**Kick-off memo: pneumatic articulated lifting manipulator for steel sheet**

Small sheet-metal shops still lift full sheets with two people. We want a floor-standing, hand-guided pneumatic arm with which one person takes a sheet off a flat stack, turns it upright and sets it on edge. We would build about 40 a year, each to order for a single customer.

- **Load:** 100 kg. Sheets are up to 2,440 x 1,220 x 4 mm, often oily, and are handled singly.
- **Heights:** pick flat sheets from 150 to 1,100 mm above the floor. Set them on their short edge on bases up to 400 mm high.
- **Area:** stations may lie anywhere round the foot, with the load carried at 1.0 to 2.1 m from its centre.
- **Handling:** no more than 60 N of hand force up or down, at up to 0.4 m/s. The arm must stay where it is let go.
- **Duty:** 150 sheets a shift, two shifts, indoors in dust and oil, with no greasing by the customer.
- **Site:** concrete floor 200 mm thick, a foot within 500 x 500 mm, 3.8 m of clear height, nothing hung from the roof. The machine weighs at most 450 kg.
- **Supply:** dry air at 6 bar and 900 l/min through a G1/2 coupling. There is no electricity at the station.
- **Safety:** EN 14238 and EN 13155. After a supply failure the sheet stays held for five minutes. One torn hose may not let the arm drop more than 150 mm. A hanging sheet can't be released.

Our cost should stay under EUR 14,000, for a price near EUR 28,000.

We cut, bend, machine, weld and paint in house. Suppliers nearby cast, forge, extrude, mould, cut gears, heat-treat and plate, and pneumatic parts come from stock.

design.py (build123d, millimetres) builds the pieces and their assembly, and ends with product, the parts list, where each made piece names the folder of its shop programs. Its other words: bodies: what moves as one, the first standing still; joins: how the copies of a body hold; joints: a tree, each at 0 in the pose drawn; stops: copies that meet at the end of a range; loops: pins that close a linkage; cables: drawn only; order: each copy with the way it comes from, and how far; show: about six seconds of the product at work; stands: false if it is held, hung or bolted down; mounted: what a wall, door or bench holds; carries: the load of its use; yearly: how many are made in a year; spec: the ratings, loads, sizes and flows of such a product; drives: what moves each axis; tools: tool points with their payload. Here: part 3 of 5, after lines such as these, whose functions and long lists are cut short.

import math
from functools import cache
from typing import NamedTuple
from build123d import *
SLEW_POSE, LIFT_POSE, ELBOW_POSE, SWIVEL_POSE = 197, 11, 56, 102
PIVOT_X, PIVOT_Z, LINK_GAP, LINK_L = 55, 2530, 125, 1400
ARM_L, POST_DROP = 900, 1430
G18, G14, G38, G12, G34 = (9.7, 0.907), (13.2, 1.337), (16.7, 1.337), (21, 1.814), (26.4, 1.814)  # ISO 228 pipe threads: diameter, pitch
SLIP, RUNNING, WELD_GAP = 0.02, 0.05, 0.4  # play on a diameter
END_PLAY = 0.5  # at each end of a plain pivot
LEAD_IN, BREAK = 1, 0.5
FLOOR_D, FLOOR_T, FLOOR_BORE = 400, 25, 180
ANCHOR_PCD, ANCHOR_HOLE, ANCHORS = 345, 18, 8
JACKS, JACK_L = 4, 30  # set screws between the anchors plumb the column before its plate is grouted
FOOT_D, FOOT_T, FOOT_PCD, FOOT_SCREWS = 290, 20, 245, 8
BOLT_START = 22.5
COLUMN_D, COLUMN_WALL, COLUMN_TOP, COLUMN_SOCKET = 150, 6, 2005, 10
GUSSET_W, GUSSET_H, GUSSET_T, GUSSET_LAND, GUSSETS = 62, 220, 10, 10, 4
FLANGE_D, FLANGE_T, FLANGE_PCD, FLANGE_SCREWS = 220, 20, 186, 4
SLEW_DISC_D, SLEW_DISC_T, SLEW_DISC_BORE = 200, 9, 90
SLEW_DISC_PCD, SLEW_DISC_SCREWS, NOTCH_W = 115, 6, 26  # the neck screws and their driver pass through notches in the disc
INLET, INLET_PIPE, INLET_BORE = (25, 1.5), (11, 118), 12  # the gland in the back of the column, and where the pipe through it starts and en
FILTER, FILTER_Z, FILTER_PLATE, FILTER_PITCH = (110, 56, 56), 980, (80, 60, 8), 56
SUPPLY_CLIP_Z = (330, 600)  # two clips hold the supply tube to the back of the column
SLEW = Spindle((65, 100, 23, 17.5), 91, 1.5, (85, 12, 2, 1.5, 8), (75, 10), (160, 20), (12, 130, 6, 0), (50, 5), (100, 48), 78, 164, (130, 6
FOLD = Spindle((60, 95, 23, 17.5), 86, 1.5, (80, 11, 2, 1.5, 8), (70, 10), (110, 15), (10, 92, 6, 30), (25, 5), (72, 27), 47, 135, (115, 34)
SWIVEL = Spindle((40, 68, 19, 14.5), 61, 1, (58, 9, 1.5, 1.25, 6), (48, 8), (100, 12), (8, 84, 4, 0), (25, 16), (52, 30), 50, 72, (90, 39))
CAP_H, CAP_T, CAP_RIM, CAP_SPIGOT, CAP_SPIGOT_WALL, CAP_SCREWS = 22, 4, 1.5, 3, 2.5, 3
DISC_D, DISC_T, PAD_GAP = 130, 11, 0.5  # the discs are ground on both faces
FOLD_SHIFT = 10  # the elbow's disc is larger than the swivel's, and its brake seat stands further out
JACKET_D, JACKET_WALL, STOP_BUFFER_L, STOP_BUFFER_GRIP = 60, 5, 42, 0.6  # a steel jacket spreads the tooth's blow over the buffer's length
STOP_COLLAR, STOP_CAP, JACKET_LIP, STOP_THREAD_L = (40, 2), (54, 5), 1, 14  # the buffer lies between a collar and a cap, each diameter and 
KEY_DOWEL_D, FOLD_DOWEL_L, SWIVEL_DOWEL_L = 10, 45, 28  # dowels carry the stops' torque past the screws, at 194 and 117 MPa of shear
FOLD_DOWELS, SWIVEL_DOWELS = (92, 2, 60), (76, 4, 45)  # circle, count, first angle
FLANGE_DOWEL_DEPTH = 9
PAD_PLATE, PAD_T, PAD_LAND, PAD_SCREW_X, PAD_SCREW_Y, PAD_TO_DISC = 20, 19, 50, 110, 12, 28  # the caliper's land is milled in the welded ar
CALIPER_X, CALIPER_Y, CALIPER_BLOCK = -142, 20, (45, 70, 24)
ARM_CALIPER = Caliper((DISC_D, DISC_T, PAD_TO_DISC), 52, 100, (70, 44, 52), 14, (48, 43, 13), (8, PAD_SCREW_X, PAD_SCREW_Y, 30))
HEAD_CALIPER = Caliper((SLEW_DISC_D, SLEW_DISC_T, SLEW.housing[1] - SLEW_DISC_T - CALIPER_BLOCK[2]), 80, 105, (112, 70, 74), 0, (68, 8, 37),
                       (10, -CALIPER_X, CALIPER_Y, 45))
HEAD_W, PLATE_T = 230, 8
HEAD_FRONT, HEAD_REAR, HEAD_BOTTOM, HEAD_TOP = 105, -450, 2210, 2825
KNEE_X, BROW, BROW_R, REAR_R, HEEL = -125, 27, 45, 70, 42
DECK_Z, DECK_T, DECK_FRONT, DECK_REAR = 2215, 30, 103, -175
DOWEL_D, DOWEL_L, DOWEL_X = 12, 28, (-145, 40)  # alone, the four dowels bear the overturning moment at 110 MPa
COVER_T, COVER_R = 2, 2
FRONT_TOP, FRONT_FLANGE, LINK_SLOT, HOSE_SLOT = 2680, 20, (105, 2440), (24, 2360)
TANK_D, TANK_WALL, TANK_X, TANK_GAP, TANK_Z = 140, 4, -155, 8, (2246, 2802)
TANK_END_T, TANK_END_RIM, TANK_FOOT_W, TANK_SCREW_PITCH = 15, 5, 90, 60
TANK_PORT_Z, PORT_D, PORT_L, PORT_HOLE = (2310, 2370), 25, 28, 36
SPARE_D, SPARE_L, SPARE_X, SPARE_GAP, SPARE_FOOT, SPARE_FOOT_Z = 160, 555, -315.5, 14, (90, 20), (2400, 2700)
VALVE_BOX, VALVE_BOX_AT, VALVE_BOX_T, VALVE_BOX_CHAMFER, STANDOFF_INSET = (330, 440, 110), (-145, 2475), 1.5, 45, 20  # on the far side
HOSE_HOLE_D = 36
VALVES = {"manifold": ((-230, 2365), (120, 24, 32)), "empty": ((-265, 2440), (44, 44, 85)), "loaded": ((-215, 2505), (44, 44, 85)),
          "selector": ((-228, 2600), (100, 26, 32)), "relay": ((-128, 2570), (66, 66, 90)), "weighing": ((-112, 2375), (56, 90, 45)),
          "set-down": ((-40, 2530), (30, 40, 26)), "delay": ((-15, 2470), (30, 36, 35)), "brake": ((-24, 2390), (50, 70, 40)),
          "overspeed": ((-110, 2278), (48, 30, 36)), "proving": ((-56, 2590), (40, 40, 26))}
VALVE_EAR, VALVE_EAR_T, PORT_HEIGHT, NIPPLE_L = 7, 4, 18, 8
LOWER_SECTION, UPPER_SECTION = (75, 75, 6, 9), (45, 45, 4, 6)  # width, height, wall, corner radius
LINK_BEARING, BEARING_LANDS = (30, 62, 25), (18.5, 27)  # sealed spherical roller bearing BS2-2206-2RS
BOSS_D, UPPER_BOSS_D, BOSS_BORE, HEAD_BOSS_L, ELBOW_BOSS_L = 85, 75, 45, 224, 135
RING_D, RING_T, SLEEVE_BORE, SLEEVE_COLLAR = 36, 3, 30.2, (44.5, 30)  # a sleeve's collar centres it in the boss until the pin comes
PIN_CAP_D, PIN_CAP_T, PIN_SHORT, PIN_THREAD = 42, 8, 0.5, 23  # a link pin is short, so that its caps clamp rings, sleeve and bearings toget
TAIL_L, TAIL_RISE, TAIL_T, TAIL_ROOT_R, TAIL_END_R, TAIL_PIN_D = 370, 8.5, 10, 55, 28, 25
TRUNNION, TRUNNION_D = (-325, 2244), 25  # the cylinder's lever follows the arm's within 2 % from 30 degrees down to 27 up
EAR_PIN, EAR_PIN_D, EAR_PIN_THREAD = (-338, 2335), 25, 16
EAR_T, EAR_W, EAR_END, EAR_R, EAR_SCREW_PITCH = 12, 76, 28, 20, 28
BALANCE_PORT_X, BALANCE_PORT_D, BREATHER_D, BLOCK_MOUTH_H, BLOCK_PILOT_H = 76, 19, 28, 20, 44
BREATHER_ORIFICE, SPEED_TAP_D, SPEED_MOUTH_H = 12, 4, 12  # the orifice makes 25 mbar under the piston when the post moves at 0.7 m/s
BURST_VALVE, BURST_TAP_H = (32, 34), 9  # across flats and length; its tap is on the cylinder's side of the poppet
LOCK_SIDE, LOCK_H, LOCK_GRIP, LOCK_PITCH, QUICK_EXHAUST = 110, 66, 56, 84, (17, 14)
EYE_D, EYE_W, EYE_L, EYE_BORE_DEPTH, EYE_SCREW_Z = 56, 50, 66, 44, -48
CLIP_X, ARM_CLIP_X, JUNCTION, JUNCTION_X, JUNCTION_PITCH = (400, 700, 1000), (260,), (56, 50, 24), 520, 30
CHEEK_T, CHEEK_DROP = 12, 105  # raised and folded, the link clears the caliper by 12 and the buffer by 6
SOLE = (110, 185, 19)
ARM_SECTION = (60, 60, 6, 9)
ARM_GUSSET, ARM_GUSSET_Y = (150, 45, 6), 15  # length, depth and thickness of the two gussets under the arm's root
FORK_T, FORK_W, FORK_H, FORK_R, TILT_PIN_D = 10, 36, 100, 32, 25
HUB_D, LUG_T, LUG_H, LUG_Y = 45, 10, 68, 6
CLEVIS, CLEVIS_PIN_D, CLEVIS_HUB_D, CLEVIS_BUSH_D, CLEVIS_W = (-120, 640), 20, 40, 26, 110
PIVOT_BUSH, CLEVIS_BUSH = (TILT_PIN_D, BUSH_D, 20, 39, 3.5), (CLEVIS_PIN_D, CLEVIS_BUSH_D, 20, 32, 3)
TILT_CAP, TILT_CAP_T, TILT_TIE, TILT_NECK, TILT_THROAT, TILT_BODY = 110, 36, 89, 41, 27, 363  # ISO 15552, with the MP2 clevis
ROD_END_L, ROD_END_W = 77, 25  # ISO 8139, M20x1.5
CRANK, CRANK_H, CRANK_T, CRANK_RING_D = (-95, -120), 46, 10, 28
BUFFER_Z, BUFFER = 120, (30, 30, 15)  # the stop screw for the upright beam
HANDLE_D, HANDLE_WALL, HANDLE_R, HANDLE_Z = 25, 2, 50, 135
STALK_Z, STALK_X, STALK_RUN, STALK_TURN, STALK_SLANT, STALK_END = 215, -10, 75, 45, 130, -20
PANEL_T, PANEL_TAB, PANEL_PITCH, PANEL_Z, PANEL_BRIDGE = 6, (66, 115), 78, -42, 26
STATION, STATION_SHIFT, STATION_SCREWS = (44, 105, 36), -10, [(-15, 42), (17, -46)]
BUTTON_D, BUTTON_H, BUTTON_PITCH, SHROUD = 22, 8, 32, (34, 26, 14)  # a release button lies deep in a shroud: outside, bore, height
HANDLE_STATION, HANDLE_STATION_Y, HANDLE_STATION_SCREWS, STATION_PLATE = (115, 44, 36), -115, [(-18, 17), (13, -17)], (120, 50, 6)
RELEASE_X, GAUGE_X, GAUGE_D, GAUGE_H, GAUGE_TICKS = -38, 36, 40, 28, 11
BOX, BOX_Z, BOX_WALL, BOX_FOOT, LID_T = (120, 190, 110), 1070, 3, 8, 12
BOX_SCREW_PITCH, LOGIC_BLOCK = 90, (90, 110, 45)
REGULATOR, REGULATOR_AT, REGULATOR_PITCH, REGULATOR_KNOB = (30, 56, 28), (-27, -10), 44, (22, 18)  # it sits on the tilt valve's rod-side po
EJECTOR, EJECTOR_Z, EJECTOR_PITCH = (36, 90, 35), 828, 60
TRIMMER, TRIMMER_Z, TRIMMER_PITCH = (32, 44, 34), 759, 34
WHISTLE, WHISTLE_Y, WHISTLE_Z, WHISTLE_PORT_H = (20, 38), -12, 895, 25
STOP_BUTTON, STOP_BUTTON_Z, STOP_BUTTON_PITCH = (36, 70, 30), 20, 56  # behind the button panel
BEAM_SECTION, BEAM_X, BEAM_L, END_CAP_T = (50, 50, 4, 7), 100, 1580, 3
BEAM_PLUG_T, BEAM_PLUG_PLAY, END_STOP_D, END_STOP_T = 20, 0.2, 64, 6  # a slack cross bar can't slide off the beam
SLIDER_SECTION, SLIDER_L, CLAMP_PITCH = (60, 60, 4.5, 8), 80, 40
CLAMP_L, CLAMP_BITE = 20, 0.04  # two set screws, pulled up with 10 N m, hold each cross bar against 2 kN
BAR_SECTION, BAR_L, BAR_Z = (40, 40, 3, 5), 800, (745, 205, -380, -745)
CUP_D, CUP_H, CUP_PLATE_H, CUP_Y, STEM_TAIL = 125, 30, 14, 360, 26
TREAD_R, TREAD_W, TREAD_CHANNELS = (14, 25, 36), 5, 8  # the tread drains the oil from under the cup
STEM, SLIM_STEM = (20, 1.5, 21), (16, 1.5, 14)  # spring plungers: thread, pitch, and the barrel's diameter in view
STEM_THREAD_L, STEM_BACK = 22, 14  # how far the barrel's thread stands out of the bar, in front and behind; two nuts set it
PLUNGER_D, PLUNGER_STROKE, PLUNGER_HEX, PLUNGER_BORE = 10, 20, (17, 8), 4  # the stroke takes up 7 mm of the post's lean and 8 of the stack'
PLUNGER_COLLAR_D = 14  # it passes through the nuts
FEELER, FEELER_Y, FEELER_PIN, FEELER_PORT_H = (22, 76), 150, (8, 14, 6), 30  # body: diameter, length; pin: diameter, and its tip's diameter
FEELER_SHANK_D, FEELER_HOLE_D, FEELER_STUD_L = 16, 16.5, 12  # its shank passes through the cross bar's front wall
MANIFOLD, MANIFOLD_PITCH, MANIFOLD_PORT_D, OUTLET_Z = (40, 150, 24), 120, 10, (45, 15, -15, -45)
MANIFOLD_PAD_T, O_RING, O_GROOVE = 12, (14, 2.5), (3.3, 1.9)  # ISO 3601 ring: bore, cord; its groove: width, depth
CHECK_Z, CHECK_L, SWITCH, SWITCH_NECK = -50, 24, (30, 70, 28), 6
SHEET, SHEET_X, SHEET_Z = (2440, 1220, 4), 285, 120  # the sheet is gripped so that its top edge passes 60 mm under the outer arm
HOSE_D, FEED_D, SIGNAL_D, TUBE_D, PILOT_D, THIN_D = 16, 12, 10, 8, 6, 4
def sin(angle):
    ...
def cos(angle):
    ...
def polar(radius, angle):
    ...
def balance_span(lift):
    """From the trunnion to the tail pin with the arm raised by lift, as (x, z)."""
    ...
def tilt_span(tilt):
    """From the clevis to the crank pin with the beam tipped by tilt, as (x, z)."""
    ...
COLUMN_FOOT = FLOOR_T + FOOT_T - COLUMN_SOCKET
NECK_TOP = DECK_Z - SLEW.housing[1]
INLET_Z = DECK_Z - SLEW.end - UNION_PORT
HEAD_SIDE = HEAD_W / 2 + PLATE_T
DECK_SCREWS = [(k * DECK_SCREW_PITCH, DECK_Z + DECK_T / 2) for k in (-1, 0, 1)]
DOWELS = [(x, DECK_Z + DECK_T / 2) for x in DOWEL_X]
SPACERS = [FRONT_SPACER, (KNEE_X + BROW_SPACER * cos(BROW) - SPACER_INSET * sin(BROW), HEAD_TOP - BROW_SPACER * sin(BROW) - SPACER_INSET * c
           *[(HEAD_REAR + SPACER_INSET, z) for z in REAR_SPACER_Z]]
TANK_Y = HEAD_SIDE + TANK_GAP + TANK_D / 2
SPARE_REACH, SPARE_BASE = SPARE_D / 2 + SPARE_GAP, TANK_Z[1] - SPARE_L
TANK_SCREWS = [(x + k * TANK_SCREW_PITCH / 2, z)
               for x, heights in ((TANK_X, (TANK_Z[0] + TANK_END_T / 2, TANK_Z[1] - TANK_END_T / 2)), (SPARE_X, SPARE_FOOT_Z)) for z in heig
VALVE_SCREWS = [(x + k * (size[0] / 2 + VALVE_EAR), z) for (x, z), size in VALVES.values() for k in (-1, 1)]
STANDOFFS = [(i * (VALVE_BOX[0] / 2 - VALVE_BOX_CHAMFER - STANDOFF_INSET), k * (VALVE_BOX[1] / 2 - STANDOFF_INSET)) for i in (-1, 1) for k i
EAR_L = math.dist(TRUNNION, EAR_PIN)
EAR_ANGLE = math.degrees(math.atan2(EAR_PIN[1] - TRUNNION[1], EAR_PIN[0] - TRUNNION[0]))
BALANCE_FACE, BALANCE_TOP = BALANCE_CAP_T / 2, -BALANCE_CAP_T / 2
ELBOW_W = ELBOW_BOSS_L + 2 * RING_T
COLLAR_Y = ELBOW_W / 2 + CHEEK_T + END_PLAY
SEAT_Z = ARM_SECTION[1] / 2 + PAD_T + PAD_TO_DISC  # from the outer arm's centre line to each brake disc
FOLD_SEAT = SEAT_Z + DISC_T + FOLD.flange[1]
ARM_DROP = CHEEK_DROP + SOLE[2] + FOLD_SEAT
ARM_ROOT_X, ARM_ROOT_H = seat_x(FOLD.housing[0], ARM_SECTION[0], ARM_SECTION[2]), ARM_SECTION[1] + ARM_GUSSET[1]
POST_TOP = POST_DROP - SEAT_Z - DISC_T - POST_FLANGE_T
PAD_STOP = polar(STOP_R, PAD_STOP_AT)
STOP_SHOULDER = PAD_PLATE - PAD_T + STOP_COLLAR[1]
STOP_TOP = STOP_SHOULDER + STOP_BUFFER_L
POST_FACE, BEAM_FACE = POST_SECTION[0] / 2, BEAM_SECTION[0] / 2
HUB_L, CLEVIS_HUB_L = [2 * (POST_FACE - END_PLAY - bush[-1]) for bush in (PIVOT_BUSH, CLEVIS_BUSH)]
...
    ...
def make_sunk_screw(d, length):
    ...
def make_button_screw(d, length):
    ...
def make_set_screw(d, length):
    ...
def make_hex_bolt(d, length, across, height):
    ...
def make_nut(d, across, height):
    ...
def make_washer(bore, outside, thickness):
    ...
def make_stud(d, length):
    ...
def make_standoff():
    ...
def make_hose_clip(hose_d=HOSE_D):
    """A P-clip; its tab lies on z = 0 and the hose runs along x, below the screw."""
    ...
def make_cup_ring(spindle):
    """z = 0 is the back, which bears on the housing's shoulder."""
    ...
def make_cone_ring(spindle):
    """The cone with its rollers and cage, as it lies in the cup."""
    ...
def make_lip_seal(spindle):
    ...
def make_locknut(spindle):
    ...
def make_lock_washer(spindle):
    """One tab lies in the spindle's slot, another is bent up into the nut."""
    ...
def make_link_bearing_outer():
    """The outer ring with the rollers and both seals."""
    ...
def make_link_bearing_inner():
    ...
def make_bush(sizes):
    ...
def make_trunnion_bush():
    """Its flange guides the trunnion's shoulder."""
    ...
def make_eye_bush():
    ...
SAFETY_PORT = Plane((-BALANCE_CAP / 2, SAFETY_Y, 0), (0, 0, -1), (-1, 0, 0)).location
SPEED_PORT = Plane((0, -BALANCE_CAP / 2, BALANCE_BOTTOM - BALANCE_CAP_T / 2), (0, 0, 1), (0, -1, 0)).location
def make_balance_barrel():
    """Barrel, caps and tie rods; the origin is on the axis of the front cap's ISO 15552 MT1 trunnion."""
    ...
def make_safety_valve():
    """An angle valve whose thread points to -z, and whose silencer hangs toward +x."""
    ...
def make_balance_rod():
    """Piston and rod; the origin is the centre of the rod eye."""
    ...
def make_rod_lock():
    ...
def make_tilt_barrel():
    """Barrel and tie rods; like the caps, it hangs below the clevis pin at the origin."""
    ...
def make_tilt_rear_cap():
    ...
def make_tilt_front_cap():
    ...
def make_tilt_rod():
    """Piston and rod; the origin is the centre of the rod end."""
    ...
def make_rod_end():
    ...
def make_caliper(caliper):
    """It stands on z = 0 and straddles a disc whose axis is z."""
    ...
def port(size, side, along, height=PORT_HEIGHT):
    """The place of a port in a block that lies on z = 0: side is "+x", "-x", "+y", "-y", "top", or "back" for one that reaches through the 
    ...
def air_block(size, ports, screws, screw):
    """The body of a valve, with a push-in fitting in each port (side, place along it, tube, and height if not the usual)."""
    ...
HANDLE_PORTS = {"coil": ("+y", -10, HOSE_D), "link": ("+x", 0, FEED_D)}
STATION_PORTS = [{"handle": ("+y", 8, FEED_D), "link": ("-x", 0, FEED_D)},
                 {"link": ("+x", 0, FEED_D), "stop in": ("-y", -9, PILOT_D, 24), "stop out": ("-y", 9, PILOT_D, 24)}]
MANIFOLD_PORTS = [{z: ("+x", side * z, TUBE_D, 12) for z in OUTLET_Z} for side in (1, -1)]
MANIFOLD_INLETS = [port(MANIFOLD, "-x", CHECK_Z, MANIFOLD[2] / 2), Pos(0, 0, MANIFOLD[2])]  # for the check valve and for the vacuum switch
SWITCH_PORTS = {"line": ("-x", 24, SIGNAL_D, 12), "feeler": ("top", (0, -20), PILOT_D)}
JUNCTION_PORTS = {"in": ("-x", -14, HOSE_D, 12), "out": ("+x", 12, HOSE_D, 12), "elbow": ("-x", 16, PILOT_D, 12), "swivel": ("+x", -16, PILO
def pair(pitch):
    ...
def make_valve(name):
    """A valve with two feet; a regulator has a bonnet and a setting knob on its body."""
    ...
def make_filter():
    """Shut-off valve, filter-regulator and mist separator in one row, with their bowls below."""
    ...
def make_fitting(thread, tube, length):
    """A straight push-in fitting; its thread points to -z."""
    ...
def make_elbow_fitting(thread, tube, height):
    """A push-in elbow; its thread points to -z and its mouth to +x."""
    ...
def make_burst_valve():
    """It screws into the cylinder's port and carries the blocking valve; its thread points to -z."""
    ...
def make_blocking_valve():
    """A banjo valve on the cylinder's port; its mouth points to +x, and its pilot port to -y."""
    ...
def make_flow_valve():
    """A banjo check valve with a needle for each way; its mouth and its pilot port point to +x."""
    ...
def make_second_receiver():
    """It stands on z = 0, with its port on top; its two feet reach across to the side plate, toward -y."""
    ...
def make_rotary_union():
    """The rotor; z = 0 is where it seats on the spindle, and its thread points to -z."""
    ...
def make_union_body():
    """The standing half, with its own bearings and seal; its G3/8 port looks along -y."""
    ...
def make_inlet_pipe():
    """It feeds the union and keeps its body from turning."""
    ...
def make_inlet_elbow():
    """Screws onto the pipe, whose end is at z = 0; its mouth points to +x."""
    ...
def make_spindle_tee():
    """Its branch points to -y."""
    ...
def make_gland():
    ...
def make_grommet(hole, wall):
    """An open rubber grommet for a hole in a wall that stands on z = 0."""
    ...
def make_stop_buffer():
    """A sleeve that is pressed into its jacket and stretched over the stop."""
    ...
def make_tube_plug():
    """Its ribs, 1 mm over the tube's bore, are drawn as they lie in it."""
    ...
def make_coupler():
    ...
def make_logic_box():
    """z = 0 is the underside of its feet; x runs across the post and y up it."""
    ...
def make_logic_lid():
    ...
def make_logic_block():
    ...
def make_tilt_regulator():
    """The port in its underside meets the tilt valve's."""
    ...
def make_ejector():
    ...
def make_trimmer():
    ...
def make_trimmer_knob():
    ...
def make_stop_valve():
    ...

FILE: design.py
def make_mushroom():
    with BuildPart() as part:
        revolve(outline([(0, 0), (11, 0), (11, 14), (20, 14), (20, 26, 9), (0, 26)], Plane.XZ))
    return part.part


def shroud():
    return make_washer(SHROUD[1], SHROUD[0], SHROUD[2])


def make_station(k):
    """Three push-button valves in one case; the tilt station's lowest is one of the two release buttons."""
    with BuildPart() as part:
        add(air_block(STATION, STATION_PORTS[k], STATION_SCREWS, 4))
        with Locations((0, 0, STATION[2])):
            with GridLocations(0, BUTTON_PITCH, 1, 3):
                Cylinder(BUTTON_D / 2, BUTTON_H, align=LOW)
            if k:
                with Locations((0, -BUTTON_PITCH)):
                    add(shroud())
    return part.part


def make_handle_station():
    """The other release button, the parking brake's selector, and the port for the vacuum gauge."""
    with BuildPart() as part:
        add(air_block(HANDLE_STATION, HANDLE_PORTS, HANDLE_STATION_SCREWS, 4))
        with Locations((0, 0, HANDLE_STATION[2])):
            with Locations((RELEASE_X, 0), (0, 0)):
                Cylinder(BUTTON_D / 2, BUTTON_H, align=LOW)
            Box(6, BUTTON_D - 2, 2 * BUTTON_H + 2, align=LOW)
            with Locations((RELEASE_X, 0)):
                add(shroud())
            with Locations((GAUGE_X, 0)):
                Hole(G18[0] / 2, 8)
    return part.part


def make_vacuum_gauge():
    """Its thread points to -z; the dial reads to -100 kPa over 270 degrees."""
    r, dial = GAUGE_D / 2, GAUGE_H - 3
    with BuildPart() as part:
        Cylinder(G18[0] / 2, 0.6 * G18[0], align=HIGH)
        extrude(hexagon(14), 8)
        revolve(half_section([(0, 8), (r, 8, 2), (r, GAUGE_H, BREAK), (r - 2, GAUGE_H), (r - 2, dial), (0, dial)]))
        with Locations((0, 0, dial)):
            with PolarLocations(r - 5, GAUGE_TICKS, -45, 270, endpoint=True):
                Box(4, 0.6, 0.3, align=HIGH, mode=Mode.SUBTRACT)
            Box(r - 8, 1.2, 1, rotation=(0, 0, 185), align=(Align.MIN, Align.CENTER, Align.MIN))
    return part.part


def make_whistle():
    """Its M6 stud points to -z, and its air port to +y."""
    diameter, length = WHISTLE
    with BuildPart() as part:
        Cylinder(6 / 2, 7, align=HIGH)
        extrude(hexagon(17), 8)
        revolve(half_section([(0, 8), (diameter / 2, 8), (diameter / 2, length, 2), (0, length)]))
        with Locations(facing((0, 0, WHISTLE_PORT_H), (0, 1, 0))):
            Cylinder(PILOT_D / 2 + 2, diameter / 2 + NIPPLE_L, align=LOW)
        with Locations((0, -diameter / 2, length - 8)):
            Box(diameter, 10, 4, mode=Mode.SUBTRACT)  # the mouth
    return part.part


def make_junction():
    return air_block(JUNCTION, JUNCTION_PORTS, [(k * JUNCTION_PITCH / 2, 0) for k in (-1, 1)], 5)


def make_manifold(k):
    """The port in its underside opens into the beam, inside an O-ring."""
    with BuildPart() as part:
        add(air_block(MANIFOLD, MANIFOLD_PORTS[k], pair(MANIFOLD_PITCH), 5))
        Cylinder(MANIFOLD_PORT_D / 2, MANIFOLD[2] / 2, align=LOW, mode=Mode.SUBTRACT)
        with BuildSketch():
            Circle(O_RING[0] / 2 + O_GROOVE[0])
            Circle(O_RING[0] / 2, mode=Mode.SUBTRACT)
        extrude(amount=O_GROOVE[1], mode=Mode.SUBTRACT)
        with Locations(MANIFOLD_INLETS[k]):
            Hole(G14[0] / 2, MANIFOLD[2] / 2)
    return part.part


def make_vacuum_switch():
    """Screws into the far manifold; its thread points to -z."""
    with BuildPart() as part:
        Cylinder(G14[0] / 2, 0.6 * G14[0], align=HIGH)
        extrude(hexagon(17), SWITCH_NECK)
        with Locations((0, 0, SWITCH_NECK)):
            add(air_block(SWITCH, SWITCH_PORTS, [], 4))
    return part.part


@cache
def make_o_ring():
    with BuildPart() as part:
        Torus(sum(O_RING) / 2, O_RING[1] / 2)
    return part.part


@cache
def make_stem(stem):
    """The barrel of a spring plunger, set between two nuts."""
    thread, _, shown = stem
    back = -BAR_SECTION[0] - STEM_BACK
    with BuildPart() as part:
        revolve(half_section([(0, back), (thread / 2, back, BREAK), (thread / 2, STEM_THREAD_L), (shown / 2, STEM_THREAD_L), (shown / 2, BARREL_END, BREAK),
                              (0, BARREL_END)]))
        Hole(PLUNGER_D / 2)
    return part.part


@cache
def make_plunger():
    """The hollow rod of a spring plunger, pushed out by its spring until the rear collar meets the barrel."""
    (across, length), back = PLUNGER_HEX, -BAR_SECTION[0] - STEM_TAIL
    with BuildPart() as part:
        revolve(half_section([(0, back), ((PLUNGER_D - RUNNING) / 2, back), ((PLUNGER_D - RUNNING) / 2, STEM_L), (G14[0] / 2, STEM_L), (G14[0] / 2, STEM_L + 9),
                              (0, STEM_L + 9)]))
        extrude(hexagon(across, Plane.XY.offset(STEM_L)), -length)
        with Locations((0, 0, back)):
            Cylinder(PLUNGER_COLLAR_D / 2, STEM_TAIL - STEM_BACK, align=LOW)
        with Locations(facing((0, 0, back), (0, 0, -1))):
            Hole(G18[0] / 2, 8)
        Hole(PLUNGER_BORE / 2)
    return part.part


FEELER_PORT = facing((0, -FEELER[0] / 2, FEELER_PORT_H), (0, -1, 0))


def make_feeler_valve():
    """Its shoulder sits inside the cross bar's back wall, so that the nut on its M10 stud clamps that wall alone; z = 0 is level with the bar's face."""
    (diameter, length), end = FEELER, FEELER_SEAT - FEELER_STUD_L
    with BuildPart() as part:
        revolve(half_section([(0, end), (10 / 2, end, BREAK), (10 / 2, FEELER_SEAT), (FEELER_SHANK_D / 2, FEELER_SEAT, BREAK), (FEELER_SHANK_D / 2, LEAD_IN),
                              (diameter / 2, LEAD_IN), (diameter / 2, length, LEAD_IN), (0, length)]))
        with Locations((0, 0, length)):
            Hole(FEELER_PIN[0] / 2, length - 10)
        with Locations(FEELER_PORT * Pos(0, 0, -2)):
            Cylinder(PILOT_D / 2 + 2, NIPPLE_L + 2, align=LOW)
    return part.part


def make_feeler_pin():
    """The sheet holds it 5 mm in, and it has the plungers' stroke to spare."""
    (diameter, tip_d, tip_l), end = FEELER_PIN, STEM_L + CUP_H
    r = (diameter - RUNNING) / 2
    with BuildPart() as part:
        revolve(half_section([(0, FEELER[1] / 2), (r, FEELER[1] / 2), (r, end - tip_l), (tip_d / 2, end - tip_l), (tip_d / 2, end, 2), (0, end)]))
    return part.part


@cache
def make_cup_plate():
    rim = CUP_D / 2 - 18
    with BuildPart() as part:
        revolve(half_section([(G14[0] / 2, 0), (16, 0), (16, 8), (rim, 8, LEAD_IN), (rim, CUP_PLATE_H), (G14[0] / 2, CUP_PLATE_H)]))
    return part.part


@cache
def make_cup():
    """The rubber lip and tread, vulcanised to the plate."""
    r, bore, floor = CUP_D / 2, G14[0] / 2, CUP_H - 7
    with BuildPart() as part:
        revolve(half_section([(bore, CUP_PLATE_H), (r - 18, CUP_PLATE_H), (r, CUP_H - 2), (r, CUP_H), (r - 5, CUP_H), (r - 22, floor), (bore, floor)]))
        with BuildSketch(Plane.XY.offset(floor)):
            for ring in reversed(TREAD_R):
                Circle(ring + TREAD_W / 2)
                Circle(ring - TREAD_W / 2, mode=Mode.SUBTRACT)
            with PolarLocations(r / 2, TREAD_CHANNELS):
                Rectangle(r, 3, mode=Mode.SUBTRACT)
        extrude(amount=CUP_H - floor)
    return part.part


def make_sheet():
    with BuildPart() as part:
        Box(*SHEET, align=LOW)
    return part.part


# ================================================================ where everything stands
HEAD = Rot(0, 0, SLEW_POSE)  # x forward along the arm, y toward the near plate
LOWER = HEAD * Pos(PIVOT_X, 0, PIVOT_Z) * Rot(0, -LIFT_POSE, 0)
UPPER = Pos(0, 0, LINK_GAP) * LOWER
TAIL = LOWER * Rot(0, TAIL_RISE, 0)
ELBOW = LOWER * Pos(LINK_L, 0, 0) * Rot(0, LIFT_POSE, 0)
ARM = ELBOW * Pos(0, 0, -ARM_DROP) * Rot(0, 0, ELBOW_POSE)
POST = ARM * Pos(ARM_L, 0, -POST_DROP) * Rot(0, 0, SWIVEL_POSE)  # on the tilt axis, x toward the sheet
BALANCE = HEAD * Pos(TRUNNION[0], 0, TRUNNION[1]) * Rot(0, math.degrees(math.atan2(*balance_span(LIFT_POSE))), 0)
BALANCE_EYE = BALANCE * Pos(0, 0, math.hypot(*balance_span(LIFT_POSE)))
TILTER = POST * Pos(CLEVIS[0], 0, CLEVIS[1]) * Rot(0, math.degrees(math.atan(tilt_span(0)[0] / tilt_span(0)[1])), 0)
TILT_EYE = TILTER * Pos(0, 0, -math.hypot(*tilt_span(0)))
FLIP = Rot(180, 0, 0)
ACROSS = Rot(90, 0, 0)  # stands a plate up: its y points up, and its z to -y
SLEW_AXIS = HEAD * Pos(0, 0, DECK_Z) * FLIP
FOLD_AXIS = ELBOW * Pos(0, 0, -CHEEK_DROP - SOLE[2]) * FLIP
SWIVEL_AXIS = POST * Pos(0, 0, POST_DROP - SEAT_Z)
NECK = Pos(0, 0, DECK_Z) * FLIP
FOLD_HOUSING = ARM * Pos(0, 0, FOLD_SEAT) * FLIP
SWIVEL_HOUSING = ARM * Pos(ARM_L, 0, -SEAT_Z) * Rot(0, 0, 180)
PADS = [ARM * Pos(FOLD_SHIFT, 0, ARM_SECTION[1] / 2), ARM * Pos(ARM_L, 0, -ARM_SECTION[1] / 2) * Rot(0, 180, 0)]
TEE = HEAD * Pos(0, 0, DECK_Z + SLEW.spigot[1])
INLET_ELBOW = Plane((0, INLET_PIPE[1], INLET_Z), (0, 0, -1), (0, 1, 0)).location
SLEW_CALIPER = HEAD * Pos(0, 0, DECK_Z - CALIPER_BLOCK[2]) * Rot(0, 180, 0)
FAR_FACE = HEAD * Pos(0, -HEAD_SIDE, 0) * ACROSS
VALVE_PLACES = {name: FAR_FACE * Pos(*at) for name, (at, _) in VALVES.items()}
TANK = HEAD * Pos(TANK_X, TANK_Y, 0)
SPARE = HEAD * Pos(SPARE_X, HEAD_SIDE + SPARE_REACH, SPARE_BASE)
TANK_TOPS = [TANK * Pos(0, 0, TANK_Z[1]) * Rot(0, 0, 180), SPARE * Pos(0, 0, SPARE_L)]  # their elbows face each other
TANK_PORTS = [HEAD * facing((TANK_X, HEAD_SIDE + TANK_GAP + TANK_WALL + 5, z), (0, -1, 0)) for z in TANK_PORT_Z]
LINK_AXES = [LOWER, UPPER, ELBOW, Pos(0, 0, LINK_GAP) * ELBOW]
BOSS_LENGTHS = [HEAD_BOSS_L, HEAD_BOSS_L, ELBOW_BOSS_L, ELBOW_BOSS_L]
FILTER_BACK = Location(Plane((0, COLUMN_D / 2, FILTER_Z), (-1, 0, 0), (0, 1, 0)))
FILTER_PLACE = FILTER_BACK * Pos(0, 0, FILTER_PLATE[2])
COUPLER = facing((-115, 222, 12), (1, 0, 0))
SUPPLY_CLIPS = [Plane((0, COLUMN_D / 2, z), (0, 0, -1), (0, 1, 0)).location for z in SUPPLY_CLIP_Z]
PANEL = POST * Pos(STALK_KNEE[0] + 14, STALK_KNEE[1] - HANDLE_D / 2, PANEL_Z) * ACROSS
STATIONS = [PANEL * Pos(STATION_SHIFT - k * PANEL_PITCH, 0, PANEL_T) for k in (0, 1)]
STOP_PLACE = PANEL * Pos(STATION_SHIFT - PANEL_PITCH, STOP_BUTTON_Z, 0) * Rot(0, 180, 0)
HANDLE_PLATE = POST * Plane((-POST_FACE - HANDLE_D, HANDLE_STATION_Y, HANDLE_Z), (0, -1, 0), (-1, 0, 0)).location
HANDLE_PLACE = HANDLE_PLATE * Pos(0, 0, STATION_PLATE[2])
JUNCTION_PLACE = ARM * Pos(JUNCTION_X, -ARM_SECTION[0] / 2, 0) * ACROSS
CLIPS = [*[LOWER * Pos(x, -LOWER_SECTION[0] / 2, 0) * ACROSS for x in CLIP_X], *[ARM * Pos(x, -ARM_SECTION[0] / 2, 0) * ACROSS for x in ARM_CLIP_X]]
MANIFOLDS = [POST * Pos(BEAM_X, side * (BEAM_FACE + MANIFOLD_PAD_T), 0) * Rot(-90 * side, 0, 0) for side in (-1, 1)]
CHECK_PLACE, SWITCH_PLACE = [place * inlet for place, inlet in zip(MANIFOLDS, MANIFOLD_INLETS)]
STEMS = [POST * Plane((BAR_X + BAR_SECTION[0] / 2, side * CUP_Y, z), (0, -side, 0), (1, 0, 0)).location for z in BAR_Z for side in (-1, 1)]
FEELER_PLACE = POST * Plane((BAR_X + BAR_SECTION[0] / 2, FEELER_Y, BAR_Z[1]), (0, 1, 0), (1, 0, 0)).location
STEM_ELBOWS = [place * Pos(0, 0, -BAR_SECTION[0] - STEM_TAIL) * FLIP for place in STEMS]
FLOW_VALVES = [TILTER * Plane((-TILT_CAP / 2, 0, z), (0, 1, 0), (-1, 0, 0)).location for z in (-TILT_NECK - TILT_CAP_T / 2, TILT_CAP_T / 2 - TILT_NECK - TILT_BODY)]
BALANCE_PORT = BALANCE * Pos(BALANCE_PORT_X, 0, BALANCE_FACE)
BLOCK_PLACE = BALANCE_PORT * Pos(0, 0, BURST_VALVE[1])
LOCK_PLACE = BALANCE * Pos(0, 0, BALANCE_FACE)


def rear(z):
    """A place on the back of the post, with y pointing up."""
    return POST * Plane((-POST_FACE, 0, z), (0, -1, 0), (-1, 0, 0)).location


def both_sides(place, y):
    """Two places on a cross axis, y from the middle and facing outward: first the -y side, then the +y side."""
    return [place * Pos(0, -y, 0) * ACROSS, place * Pos(0, y, 0) * Rot(-90, 0, 0)]


def plates(place, inner, thickness, turn):
    """Two like plates that stand inner from the middle, turned in their own plane."""
    return [place * Pos(0, y, 0) * ACROSS * Rot(0, 0, turn) for y in (-inner, inner + thickness)]


def bearing_places(axis, spindle):
    width = spindle.bearing[2]
    return [axis * Pos(0, 0, spindle.first + width) * FLIP, axis * Pos(0, 0, spindle.last - width)]


def on_plates(points, y):
    return [place for k in (0, 1) for place in (both_sides(HEAD * Pos(x, 0, z), y)[k] for x, z in points)]


LINK_BEARINGS = [place for axis, length in zip(LINK_AXES, BOSS_LENGTHS) for place in both_sides(axis, length / 2 - LINK_BEARING[2])]
RING_PLACES = [place for axis in LINK_AXES[:2] for place in both_sides(axis, (HEAD_BOSS_L + RING_T) / 2)]
CAP_PLACES = [*both_sides(LOWER, HEAD_SIDE), *both_sides(UPPER, HEAD_SIDE), *both_sides(BALANCE_EYE, LOWER_SECTION[0] / 2 + TAIL_T + END_PLAY),
              *both_sides(POST, POST_FACE + FORK_T + END_PLAY)]
COLLAR_PLACES = [place for axis in LINK_AXES[2:] for place in both_sides(axis, COLLAR_Y)]
EARS = [HEAD * Plane((TRUNNION[0], side * HEAD_W / 2, TRUNNION[1]), (cos(EAR_ANGLE), 0, sin(EAR_ANGLE)), (0, -side, 0)).location for side in (-1, 1)]

WASHER_PLACES = [*[ear * Pos(EAR_L, 0, EAR_T) for ear in EARS], *both_sides(TILTER, CLEVIS_W / 2 + END_PLAY),
                 *both_sides(TILT_EYE, BEAM_FACE + CRANK_T + END_PLAY)]
BEAM_ENDS = [POST * facing((BEAM_X, 0, k * BEAM_L / 2), (0, 0, k)) for k in (1, -1)]
SLIDERS = [POST * Pos(SLIDER_X, 0, z) for z in BAR_Z]
BARS = [POST * Pos(BAR_X, 0, z) for z in BAR_Z]
LOGIC_PLACE = rear(BOX_Z) * Pos(0, 0, BOX_FOOT + BOX_WALL)
REGULATOR_PLACE = LOGIC_PLACE * Pos(*REGULATOR_AT, LOGIC_BLOCK[2])
WHISTLE_PLACE = rear(WHISTLE_Z) * Pos(-WHISTLE_Y, 0)
LID_PLACE = rear(BOX_Z) * Pos(0, 0, BOX_RIM)
TUBE_ENDS = [POST * Pos(0, 0, z) * facing(end, Vector(end) - Vector(before))
             for z, (end, before, *_) in ((HANDLE_Z, handlebar_path()), (HANDLE_Z, handlebar_path()[::-1]), (STALK_Z, stalk_path()[::-1]))]
CAP_SCREW_PLACES = [place * Pos(x, y, spindle.last + CAP_H) for place, spindle in ((FOLD_HOUSING, FOLD), (SWIVEL_HOUSING, SWIVEL))
                    for x, y in cap_circle(spindle)]
EJECTOR_SCREWS = [rear(z) * Pos(x, y, size[2]) for z, size, pitch in ((EJECTOR_Z, EJECTOR, EJECTOR_PITCH), (TRIMMER_Z, TRIMMER, TRIMMER_PITCH))
                  for x, y in pair(pitch)]
STATION_SCREW_PLACES = [*[place * Pos(x, y, STATION[2]) for place in STATIONS for x, y in STATION_SCREWS],
                        *[HANDLE_PLACE * Pos(x, y, HANDLE_STATION[2]) for x, y in HANDLE_STATION_SCREWS]]
BUFFER_HEAD = POST * facing((BEAM_X - BEAM_FACE - 7.5, 0, BUFFER_Z), (1, 0, 0))
CLAMP_NUTS = [place * facing((-SLIDER_SECTION[0] / 2, 0, k * CLAMP_PITCH / 2), (-1, 0, 0)) for place in SLIDERS for k in (-1, 1)]
CLAMP_SCREWS = [POST * facing((BEAM_X - BEAM_FACE - CLAMP_L + CLAMP_BITE, 0, z + k * CLAMP_PITCH / 2), (-1, 0, 0))
                for z in BAR_Z for k in (-1, 1)]  # a finger's 25 mm off the post


def either_side(stems):
    """Places for the nuts of these cup stems: first those behind the cross bar, then those in front."""
    return [place * Pos(0, 0, -BAR_SECTION[0]) * FLIP for place in stems] + stems


def ring_of(circle, count, start, z):
    return [Pos(*polar(circle / 2, start + k * 360 / count), z) for k in range(count)]


if __name__ == "__main__":
    assembly = Compound(children=[
        # column
        Pos(0, 0, 0) * make_floor_plate(),  # Floor plate-1
        *[p * make_set_screw(16, JACK_L) for p in ring_of(ANCHOR_PCD, JACKS, BOLT_START, JACK_L)],  # Jacking screw
        *[p * make_stud(16, 50) for p in ring_of(ANCHOR_PCD, ANCHORS, 0, 0)],  # Anchor
        *[p * make_washer(17, 30, 3) for p in ring_of(ANCHOR_PCD, ANCHORS, 0, FLOOR_T)],  # Anchor washer
        *[p * make_nut(16, 24, 14.8) for p in ring_of(ANCHOR_PCD, ANCHORS, 0, FLOOR_T + 3)],  # Anchor nut
        Pos(0, 0, FLOOR_T) * make_foot_flange(),  # Foot flange-1
        *[p * make_socket_screw(16, 40) for p in ring_of(FOOT_PCD, FOOT_SCREWS, BOLT_START, FLOOR_T + FOOT_T)],  # Foot screw
        Pos(0, 0, COLUMN_FOOT) * make_column(),  # Column-1
        *[Rot(0, 0, 45 + k * 360 / GUSSETS) * Pos(COLUMN_D / 2, GUSSET_T / 2, FLOOR_T + FOOT_T) * ACROSS * make_gusset() for k in range(GUSSETS)],  # Gusset
        Pos(0, 0, COLUMN_TOP - FLANGE_T) * make_top_flange(),  # Top flange-1
        FILTER_BACK * make_filter_plate(),  # Filter plate-1
        FILTER_PLACE * make_filter(),  # Filter regulator-1
        *[FILTER_PLACE * Pos(k * FILTER_PITCH / 2, 0, FILTER[2]) * make_socket_screw(6, 65) for k in (-1, 1)],  # Filter screw
        NECK * Pos(0, 0, SLEW.end) * make_union_body(),  # Union body-1
        facing((0, INLET_PIPE[0], INLET_Z), (0, 1, 0)) * make_inlet_pipe(),  # Inlet pipe-1
        facing((0, COLUMN_D / 2, INLET_Z), (0, 1, 0)) * make_gland(),  # Hose gland-1
        INLET_ELBOW * make_inlet_elbow(),  # Inlet elbow-1
        COUPLER * make_coupler(),  # Air coupler-1
        *[p * make_hose_clip(FEED_D) for p in SUPPLY_CLIPS],  # Supply clip
        *[p * Pos(0, 0, 2) * make_button_screw(5, 10) for p in SUPPLY_CLIPS],  # Supply screw
        # slew
        NECK * make_neck(),  # Neck-1
        Pos(0, 0, COLUMN_TOP) * make_neck_flange(),  # Neck flange-1
        *[p * make_socket_screw(16, 40) for p in ring_of(FLANGE_PCD, FLANGE_SCREWS, BOLT_START, COLUMN_TOP + FLANGE_T)],  # Neck screw
        Pos(0, 0, NECK_TOP) * make_slew_disc(),  # Slew disc-1
        *[p * make_sunk_screw(6, 20) for p in ring_of(SLEW_DISC_PCD, SLEW_DISC_SCREWS, 0, NECK_TOP + SLEW_DISC_T)],  # Disc screw
        *[p * make_cup_ring(SLEW) for p in bearing_places(NECK, SLEW)],  # Slew bearing cup
        *[p * make_cone_ring(SLEW) for p in bearing_places(NECK, SLEW)],  # Slew bearing cone
        NECK * Pos(0, 0, SLEW.housing[1]) * make_lip_seal(SLEW),  # Slew seal-1
        SLEW_AXIS * make_slew_spindle(),  # Slew spindle-1
        SLEW_AXIS * Pos(0, 0, SLEW.last) * make_lock_washer(SLEW),  # Slew lock washer-1
        SLEW_AXIS * Pos(0, 0, SLEW.last + SLEW.nut[3]) * make_locknut(SLEW),  # Slew locknut-1
        *[SLEW_AXIS * Pos(x, y, -DECK_T) * FLIP * make_socket_screw(12, 55) for x, y in bolt_circle(SLEW)],  # Slew spindle screw
        SLEW_AXIS * Pos(0, 0, SLEW.end) * make_rotary_union(),  # Rotary union-1
        TEE * make_spindle_tee(),  # Spindle tee-1
        HEAD * Pos(CALIPER_X, 0, DECK_Z - CALIPER_BLOCK[2]) * make_caliper_block(),  # Caliper block-1
        SLEW_CALIPER * make_caliper(HEAD_CALIPER),  # Slew caliper-1
        *[SLEW_CALIPER * Pos(-CALIPER_X, k * CALIPER_Y, HEAD_CALIPER.screws[-1]) * make_socket_screw(10, 90) for k in (-1, 1)],  # Slew caliper screw
        # head
        HEAD * Pos(0, 0, DECK_Z) * make_deck(),  # Deck-1
        HEAD * Pos(0, -HEAD_W / 2, 0) * ACROSS * make_far_plate(),  # Far plate-1
        HEAD * Pos(0, HEAD_SIDE, 0) * ACROSS * make_near_plate(),  # Near plate-1
        *[p * make_stud(DOWEL_D, DOWEL_L) for p in on_plates(DOWELS, HEAD_SIDE - DOWEL_L)],  # Dowel
        *[p * make_socket_screw(16, 40) for p in on_plates(DECK_SCREWS, HEAD_SIDE)],  # Deck screw
        *[HEAD * Pos(x, 0, z) * ACROSS * make_spacer() for x, z in SPACERS],  # Spacer
        *[p * make_socket_screw(10, 30) for p in on_plates(SPACERS, HEAD_SIDE)],  # Spacer screw
        HEAD * Plane((DECK_FRONT, 0, DECK_Z + DECK_T), (0, 0, 1), (-1, 0, 0)).location * make_front_cover(),  # Front cover-1
        HEAD * facing((DECK_FRONT, 0, HOSE_SLOT[1]), (-1, 0, 0)) * make_grommet(HOSE_HOLE_D, COVER_T),  # Hose grommet-1
        HEAD * Pos(KNEE_X, 0, HEAD_TOP) * make_hood(),  # Hood-1
        TANK * Pos(0, 0, TANK_Z[0] + TANK_END_T) * make_receiver_shell(),  # Receiver shell-1
        TANK * Pos(0, 0, TANK_Z[1] - TANK_END_T) * Rot(0, 0, -90) * make_receiver_top(),  # Receiver top-1
        TANK * Pos(0, 0, TANK_Z[0]) * Rot(0, 0, -90) * make_receiver_bottom(),  # Receiver bottom-1
        SPARE * make_second_receiver(),  # Second receiver-1
        *[p * make_elbow_fitting(G14, TUBE_D, 14) for p in TANK_TOPS],  # Receiver elbow
        *[p * make_port_socket() for p in TANK_PORTS],  # Port socket
        *[HEAD * facing((x, HEAD_W / 2, z), (0, -1, 0)) * make_socket_screw(8, 20) for x, z in TANK_SCREWS],  # Receiver screw
        TANK_PORTS[0] * Pos(0, 0, PORT_L) * make_fitting(G14, FEED_D, 30),  # Non-return valve-1
        TANK_PORTS[1] * Pos(0, 0, PORT_L) * make_fitting(G14, FEED_D, 20),  # Receiver fitting-1
        TANK * Pos(0, 0, TANK_Z[0]) * FLIP * make_fitting(G14, PILOT_D, 14),  # Drain valve-1
        VALVE_PLACES["manifold"] * make_valve("manifold"),  # Air manifold-1
        VALVE_PLACES["empty"] * make_valve("empty"),  # Empty regulator-1
        VALVE_PLACES["loaded"] * make_valve("loaded"),  # Loaded regulator-1
        VALVE_PLACES["selector"] * make_valve("selector"),  # Selector valve-1
        VALVE_PLACES["relay"] * make_valve("relay"),  # Balance regulator-1
        VALVE_PLACES["weighing"] * make_valve("weighing"),  # Weighing valve-1
        VALVE_PLACES["set-down"] * make_valve("set-down"),  # Set-down valve-1
        VALVE_PLACES["delay"] * make_valve("delay"),  # Delay valve-1
        VALVE_PLACES["brake"] * make_valve("brake"),  # Brake valve-1
        VALVE_PLACES["overspeed"] * make_valve("overspeed"),  # Overspeed valve-1
        VALVE_PLACES["proving"] * make_valve("proving"),  # Proving valve-1
        *[FAR_FACE * Pos(x, z, VALVE_EAR_T) * make_socket_screw(5, 12) for x, z in VALVE_SCREWS],  # Valve screw
        *[FAR_FACE * Pos(*VALVE_BOX_AT) * Pos(x, z) * make_standoff() for x, z in STANDOFFS],  # Standoff
        FAR_FACE * Pos(*VALVE_BOX_AT, VALVE_BOX[2]) * FLIP * make_valve_cover(),  # Valve cover-1
        *[FAR_FACE * Pos(*VALVE_BOX_AT) * Pos(x, z, VALVE_BOX[2]) * make_button_screw(6, 12) for x, z in STANDOFFS],  # Cover screw
        # parallelogram
        LOWER * make_lower_tube(),  # Lower tube-1
        UPPER * make_upper_tube(),  # Upper tube-1
        LOWER * ACROSS * make_lower_head_boss(),  # Lower head boss-1
        UPPER * ACROSS * make_upper_head_boss(),  # Upper head boss-1
        LOWER * Pos(LINK_L, 0, 0) * Rot(0, 0, 180) * ACROSS * make_lower_elbow_boss(),  # Lower elbow boss-1
        UPPER * Pos(LINK_L, 0, 0) * Rot(0, 0, 180) * ACROSS * make_upper_elbow_boss(),  # Upper elbow boss-1
        *[p * make_tail_plate() for p in plates(TAIL, LOWER_SECTION[0] / 2, TAIL_T, 180)],  # Tail plate
        *[p * make_link_bearing_outer() for p in LINK_BEARINGS],  # Link bearing outer
        *[p * make_link_bearing_inner() for p in LINK_BEARINGS],  # Link bearing inner
        *[p * ACROSS * make_head_sleeve() for p in LINK_AXES[:2]],  # Head sleeve
        *[p * ACROSS * make_elbow_sleeve() for p in LINK_AXES[2:]],  # Elbow sleeve
        *[p * make_thrust_ring() for p in RING_PLACES],  # Thrust ring
        *[p * ACROSS * make_head_pin() for p in LINK_AXES[:2]],  # Head pin
        *[p * ACROSS * make_elbow_pin() for p in LINK_AXES[2:]],  # Elbow pin
        *[p * make_pin_cap() for p in CAP_PLACES],  # Pin cap
        *[p * make_pin_collar() for p in COLLAR_PLACES],  # Pin collar
        *[p * Pos(0, 0, PIN_CAP_T) * make_sunk_screw(10, 25) for p in CAP_PLACES + COLLAR_PLACES],  # Pin screw
        *[p * make_hose_clip() for p in CLIPS],  # Hose clip
        *[p * Pos(0, 0, 2) * make_button_screw(5, 10) for p in CLIPS],  # Clip screw
        # balance cylinder
        BALANCE * make_balance_barrel(),  # Balance cylinder-1
        BALANCE_EYE * make_balance_rod(),  # Balance piston-1
        LOCK_PLACE * make_rod_lock(),  # Rod lock-1
        *[LOCK_PLACE * Pos(0, 0, LOCK_GRIP) * p * make_socket_screw(10, 70) for p in GridLocations(LOCK_PITCH, LOCK_PITCH, 2, 2)],  # Lock screw
        BALANCE_PORT * make_burst_valve(),  # Burst valve-1
        BLOCK_PLACE * make_blocking_valve(),  # Blocking valve-1
        BALANCE * SPEED_PORT * make_elbow_fitting(G18, PILOT_D, SPEED_MOUTH_H),  # Speed elbow-1
        BALANCE * SAFETY_PORT * make_safety_valve(),  # Safety valve-1
        *[p * make_trunnion_ear() for p in EARS],  # Trunnion ear
        *[p * Pos(EAR_L / 2, k * EAR_SCREW_PITCH / 2, EAR_T) * make_sunk_screw(10, 20) for p in EARS for k in (-1, 1)],  # Ear screw
        *[p * make_ear_pin() for p in on_plates([EAR_PIN], HEAD_SIDE)],  # Ear pin
        *[p * Pos(0, 0, EAR_T) * make_trunnion_bush() for p in EARS],  # Trunnion bush
        *[p * make_washer(10.5, 30, 2.5) for p in WASHER_PLACES],  # Pin washer
        *[p * Pos(0, 0, 2.5) * make_socket_screw(10, 16) for p in WASHER_PLACES],  # Washer screw
        BALANCE_EYE * make_rod_eye(),  # Rod eye-1
        BALANCE_EYE * facing((-EYE_D / 2, 0, EYE_SCREW_Z), (-1, 0, 0)) * make_set_screw(8, 10),  # Eye screw-1
        both_sides(BALANCE_EYE, EYE_W / 2)[0] * make_eye_bush(),  # Eye bush-1
        *[p * make_eye_ring() for p in both_sides(BALANCE_EYE, (LOWER_SECTION[0] + EYE_W) / 4)],  # Eye ring
        BALANCE_EYE * ACROSS * make_tail_pin(),  # Tail pin-1
        # elbow and outer arm
        *[p * make_cheek() for p in plates(LINK_AXES[3], ELBOW_W / 2, CHEEK_T, -90)],  # Cheek
        ELBOW * Pos(0, 0, -CHEEK_DROP - SOLE[2]) * make_elbow_sole(),  # Elbow sole-1
        FOLD_AXIS * make_elbow_spindle(),  # Elbow spindle-1
        ELBOW * Pos(0, 0, SEAT_Z - ARM_DROP) * make_elbow_disc(),  # Elbow disc-1
        *[ELBOW * Pos(x, y, -CHEEK_DROP) * make_socket_screw(10, 45) for x, y in bolt_circle(FOLD)],  # Elbow spindle screw
        *[ELBOW * Pos(x, y, -CHEEK_DROP - FOLD_DOWEL_L) * make_stud(KEY_DOWEL_D, FOLD_DOWEL_L) for x, y in on_circle(*FOLD_DOWELS)],  # Elbow dowel
        *[p * make_cup_ring(FOLD) for p in bearing_places(FOLD_AXIS, FOLD)],  # Elbow bearing cup
        *[p * make_cone_ring(FOLD) for p in bearing_places(FOLD_AXIS, FOLD)],  # Elbow bearing cone
        FOLD_AXIS * Pos(0, 0, FOLD.housing[1]) * make_lip_seal(FOLD),  # Elbow seal-1
        FOLD_AXIS * Pos(0, 0, FOLD.last) * make_lock_washer(FOLD),  # Elbow lock washer-1
        FOLD_AXIS * Pos(0, 0, FOLD.last + FOLD.nut[3]) * make_locknut(FOLD),  # Elbow locknut-1
        FOLD_HOUSING * make_elbow_housing(),  # Elbow housing-1
        FOLD_HOUSING * Pos(0, 0, FOLD.last) * make_elbow_cap(),  # Elbow cap-1
        ARM * make_arm_tube(),  # Arm tube-1
        *[p * make_arm_gusset() for p in plates(ARM * Pos(ARM_ROOT_X, 0, -ARM_SECTION[1] / 2), ARM_GUSSET_Y, ARM_GUSSET[2], 0)],  # Arm gusset
        SWIVEL_HOUSING * make_swivel_housing(),  # Swivel housing-1
        SWIVEL_HOUSING * Pos(0, 0, SWIVEL.last) * make_swivel_cap(),  # Swivel cap-1
        *[p * make_sunk_screw(4, 30) for p in CAP_SCREW_PLACES],  # Cap screw
        *[p * make_brake_seat() for p in PADS],  # Brake seat
        *[p * Pos(0, 0, PAD_T) * make_caliper(ARM_CALIPER) for p in PADS],  # Arm caliper
        *[p * Pos(PAD_SCREW_X, k * PAD_SCREW_Y, PAD_T + ARM_CALIPER.screws[-1]) * make_socket_screw(8, 45) for p in PADS for k in (-1, 1)],  # Arm caliper screw
        *[p * Pos(*PAD_STOP, PAD_T) * make_arm_stop() for p in PADS],  # Arm stop
        *[p * Pos(*PAD_STOP, PAD_T + STOP_SHOULDER) * make_stop_buffer() for p in PADS],  # Stop buffer
        *[p * Pos(*PAD_STOP, PAD_T + STOP_SHOULDER + STOP_BUFFER_L / 2) * make_buffer_jacket() for p in PADS],  # Buffer jacket
        *[p * Pos(*PAD_STOP, PAD_T + STOP_TOP) * make_buffer_cap() for p in PADS],  # Buffer cap
        *[p * Pos(*PAD_STOP, PAD_T + STOP_TOP + STOP_CAP[1]) * make_sunk_screw(6, 16) for p in PADS],  # Buffer screw
        JUNCTION_PLACE * make_junction(),  # Hose junction-1
        *[JUNCTION_PLACE * Pos(k * JUNCTION_PITCH / 2, 0, JUNCTION[2]) * make_socket_screw(5, 30) for k in (-1, 1)],  # Junction screw
        # swivel and post
        SWIVEL_AXIS * make_swivel_spindle(),  # Swivel spindle-1
        *[POST * Pos(x, y, POST_TOP) * FLIP * make_socket_screw(8, 40) for x, y in bolt_circle(SWIVEL)],  # Swivel spindle screw
        *[SWIVEL_AXIS * Pos(x, y, -DISC_T - FLANGE_DOWEL_DEPTH) * make_stud(KEY_DOWEL_D, SWIVEL_DOWEL_L) for x, y in on_circle(*SWIVEL_DOWELS)],  # Swivel dowel
        *[p * make_cup_ring(SWIVEL) for p in bearing_places(SWIVEL_AXIS, SWIVEL)],  # Swivel bearing cup
        *[p * make_cone_ring(SWIVEL) for p in bearing_places(SWIVEL_AXIS, SWIVEL)],  # Swivel bearing cone
        SWIVEL_AXIS * Pos(0, 0, SWIVEL.housing[1]) * make_lip_seal(SWIVEL),  # Swivel seal-1
        SWIVEL_AXIS * Pos(0, 0, SWIVEL.last) * make_lock_washer(SWIVEL),  # Swivel lock washer-1
        SWIVEL_AXIS * Pos(0, 0, SWIVEL.last + SWIVEL.nut[3]) * make_locknut(SWIVEL),  # Swivel locknut-1
        SWIVEL_AXIS * Pos(0, 0, -DISC_T) * make_swivel_disc(),  # Swivel disc-1
        POST * Pos(0, 0, POST_TOP) * make_post_flange(),  # Post flange-1
        POST * make_post(),  # Post-1
        *[p * make_fork_plate() for p in plates(POST, POST_FACE, FORK_T, 90)],  # Fork plate
        POST * ACROSS * make_tilt_pin(),  # Tilt pin-1
        *[p * make_clevis_lug() for p in plates(POST * Pos(CLEVIS[0], 0, CLEVIS[1]), LUG_Y, LUG_T, 0)],  # Clevis lug
        TILTER * ACROSS * make_clevis_hub(),  # Clevis hub-1
        *[p * make_bush(CLEVIS_BUSH) for p in both_sides(TILTER, CLEVIS_HUB_L / 2)],  # Clevis bush
        POST * facing((POST_FACE, 0, BUFFER_Z), (1, 0, 0)) * make_stop_block(),  # Stop block-1
        BUFFER_HEAD * make_hex_bolt(12, 35, 18, 7.5),  # Stop bolt-1
        POST * facing((POST_FACE + BUFFER[2], 0, BUFFER_Z), (1, 0, 0)) * make_nut(12, 18, 6),  # Stop nut-1
        POST * Pos(0, 0, HANDLE_Z) * make_handlebar(),  # Handlebar-1
        POST * Pos(0, 0, STALK_Z) * make_control_stalk(),  # Control stalk-1
        *[p * make_tube_plug() for p in TUBE_ENDS],  # Tube plug
        PANEL * make_button_panel(),  # Button panel-1
        STATIONS[0] * make_station(0),  # Grip station-1
        STATIONS[1] * make_station(1),  # Tilt station-1
        HANDLE_PLATE * make_station_plate(),  # Station plate-1
        HANDLE_PLACE * make_handle_station(),  # Handle station-1
        HANDLE_PLACE * Pos(GAUGE_X, 0, HANDLE_STATION[2]) * make_vacuum_gauge(),  # Vacuum gauge-1
        *[p * make_socket_screw(4, 40) for p in STATION_SCREW_PLACES],  # Station screw
        rear(BOX_Z) * make_logic_box(),  # Logic box-1
        LID_PLACE * make_logic_lid(),  # Logic lid-1
        *[LID_PLACE * Pos(x, y, LID_T - 5) * make_socket_screw(4, 16) for x, y in LID_SCREWS],  # Lid screw
        LOGIC_PLACE * make_logic_block(),  # Logic valves-1
        *[LOGIC_PLACE * Pos(x, y, LOGIC_BLOCK[2]) * make_socket_screw(5, 65) for x, y in pair(BOX_SCREW_PITCH)],  # Logic screw
        REGULATOR_PLACE * make_tilt_regulator(),  # Tilt regulator-1
        *[REGULATOR_PLACE * Pos(x, y, REGULATOR[2]) * make_socket_screw(4, 40) for x, y in pair(REGULATOR_PITCH)],  # Regulator screw
        WHISTLE_PLACE * make_whistle(),  # Whistle-1
        rear(EJECTOR_Z) * make_ejector(),  # Ejector-1
        rear(TRIMMER_Z) * make_trimmer(),  # Vacuum valve-1
        rear(TRIMMER_Z) * Pos(0, 0, TRIMMER[2]) * make_trimmer_knob(),  # Vacuum knob-1
        *[p * make_socket_screw(5, 40) for p in EJECTOR_SCREWS],  # Ejector screw
        STOP_PLACE * make_stop_valve(),  # Stop valve-1

        STOP_PLACE * port(STOP_BUTTON, "+y", 0, STOP_BUTTON[2] / 2) * make_mushroom(),  # Stop button-1
        *[STOP_PLACE * Pos(x, y, STOP_BUTTON[2]) * make_socket_screw(5, 35) for x, y in pair(STOP_BUTTON_PITCH)],  # Stop valve screw
        # tilt cylinder
        TILTER * make_tilt_barrel(),  # Tilt cylinder-1
        TILTER * make_tilt_rear_cap(),  # Tilt rear cap-1
        TILTER * make_tilt_front_cap(),  # Tilt front cap-1
        TILT_EYE * make_tilt_rod(),  # Tilt piston-1
        TILT_EYE * make_rod_end(),  # Rod end-1
        TILT_EYE * Pos(0, 0, ROD_END_L) * make_nut(20, 30, 10),  # Rod nut-1
        TILTER * ACROSS * make_clevis_pin(),  # Clevis pin-1
        *[p * make_flow_valve() for p in FLOW_VALVES],  # Flow valve
        # beam
        POST * Pos(BEAM_X, 0, 0) * make_beam(),  # Beam-1
        *[p * Pos(0, 0, -BEAM_PLUG_T) * make_beam_cap() for p in BEAM_ENDS],  # Beam cap
        *[p * make_end_stop() for p in BEAM_ENDS],  # End stop
        *[p * Pos(0, 0, END_STOP_T) * make_sunk_screw(8, 16) for p in BEAM_ENDS],  # End screw
        *[p * make_pivot_lug() for p in plates(POST, LUG_Y, LUG_T, 0)],  # Pivot lug
        POST * ACROSS * make_pivot_hub(),  # Pivot hub-1
        *[p * make_bush(PIVOT_BUSH) for p in both_sides(POST, HUB_L / 2)],  # Pivot bush
        *[p * make_crank_plate() for p in plates(POST * Pos(CRANK[0], 0, CRANK[1]), BEAM_FACE, CRANK_T, 0)],  # Crank plate
        TILT_EYE * ACROSS * make_crank_pin(),  # Crank pin-1
        *[p * make_crank_ring() for p in both_sides(TILT_EYE, (BEAM_FACE + ROD_END_W / 2) / 2)],  # Crank ring
        *[p * Pos(0, 0, -MANIFOLD_PAD_T) * make_manifold_pad() for p in MANIFOLDS],  # Manifold pad
        *[p * Pos(0, 0, O_GROOVE[1] / 2) * make_o_ring() for p in MANIFOLDS],  # Manifold O-ring
        MANIFOLDS[0] * make_manifold(0),  # Near manifold-1
        MANIFOLDS[1] * make_manifold(1),  # Far manifold-1
        CHECK_PLACE * make_fitting(G14, TUBE_D, CHECK_L),  # Vacuum check valve-1
        SWITCH_PLACE * make_vacuum_switch(),  # Vacuum switch-1
        *[p * Pos(x, y, MANIFOLD[2]) * make_socket_screw(5, 30) for p in MANIFOLDS for x, y in pair(MANIFOLD_PITCH)],  # Manifold screw
        *[p * make_slider() for p in SLIDERS],  # Slider
        *[p * make_nut(10, 17, 8) for p in CLAMP_NUTS],  # Weld nut
        *[p * Pos(0, 0, 8) * make_nut(10, 16, 5) for p in CLAMP_NUTS],  # Clamp nut
        *[p * make_set_screw(10, CLAMP_L) for p in CLAMP_SCREWS],  # Clamp screw
        *[p * make_cross_bar() for p in BARS[:3]],  # Cross bar
        BARS[3] * make_foot_bar(),  # Foot bar-1
        *[p * make_bar_cap() for bar in BARS for p in both_sides(bar, BAR_L / 2 - END_CAP_T)],  # Bar cap
        *[p * make_stem(STEM) for p in STEMS[:6]],  # Cup stem
        *[p * make_stem(SLIM_STEM) for p in STEMS[6:]],  # Slim stem
        *[p * make_plunger() for p in STEMS[:6]],  # Cup plunger
        *[p * make_plunger() for p in STEMS[6:]],  # Slim plunger
        FEELER_PLACE * make_feeler_valve(),  # Feeler valve-1
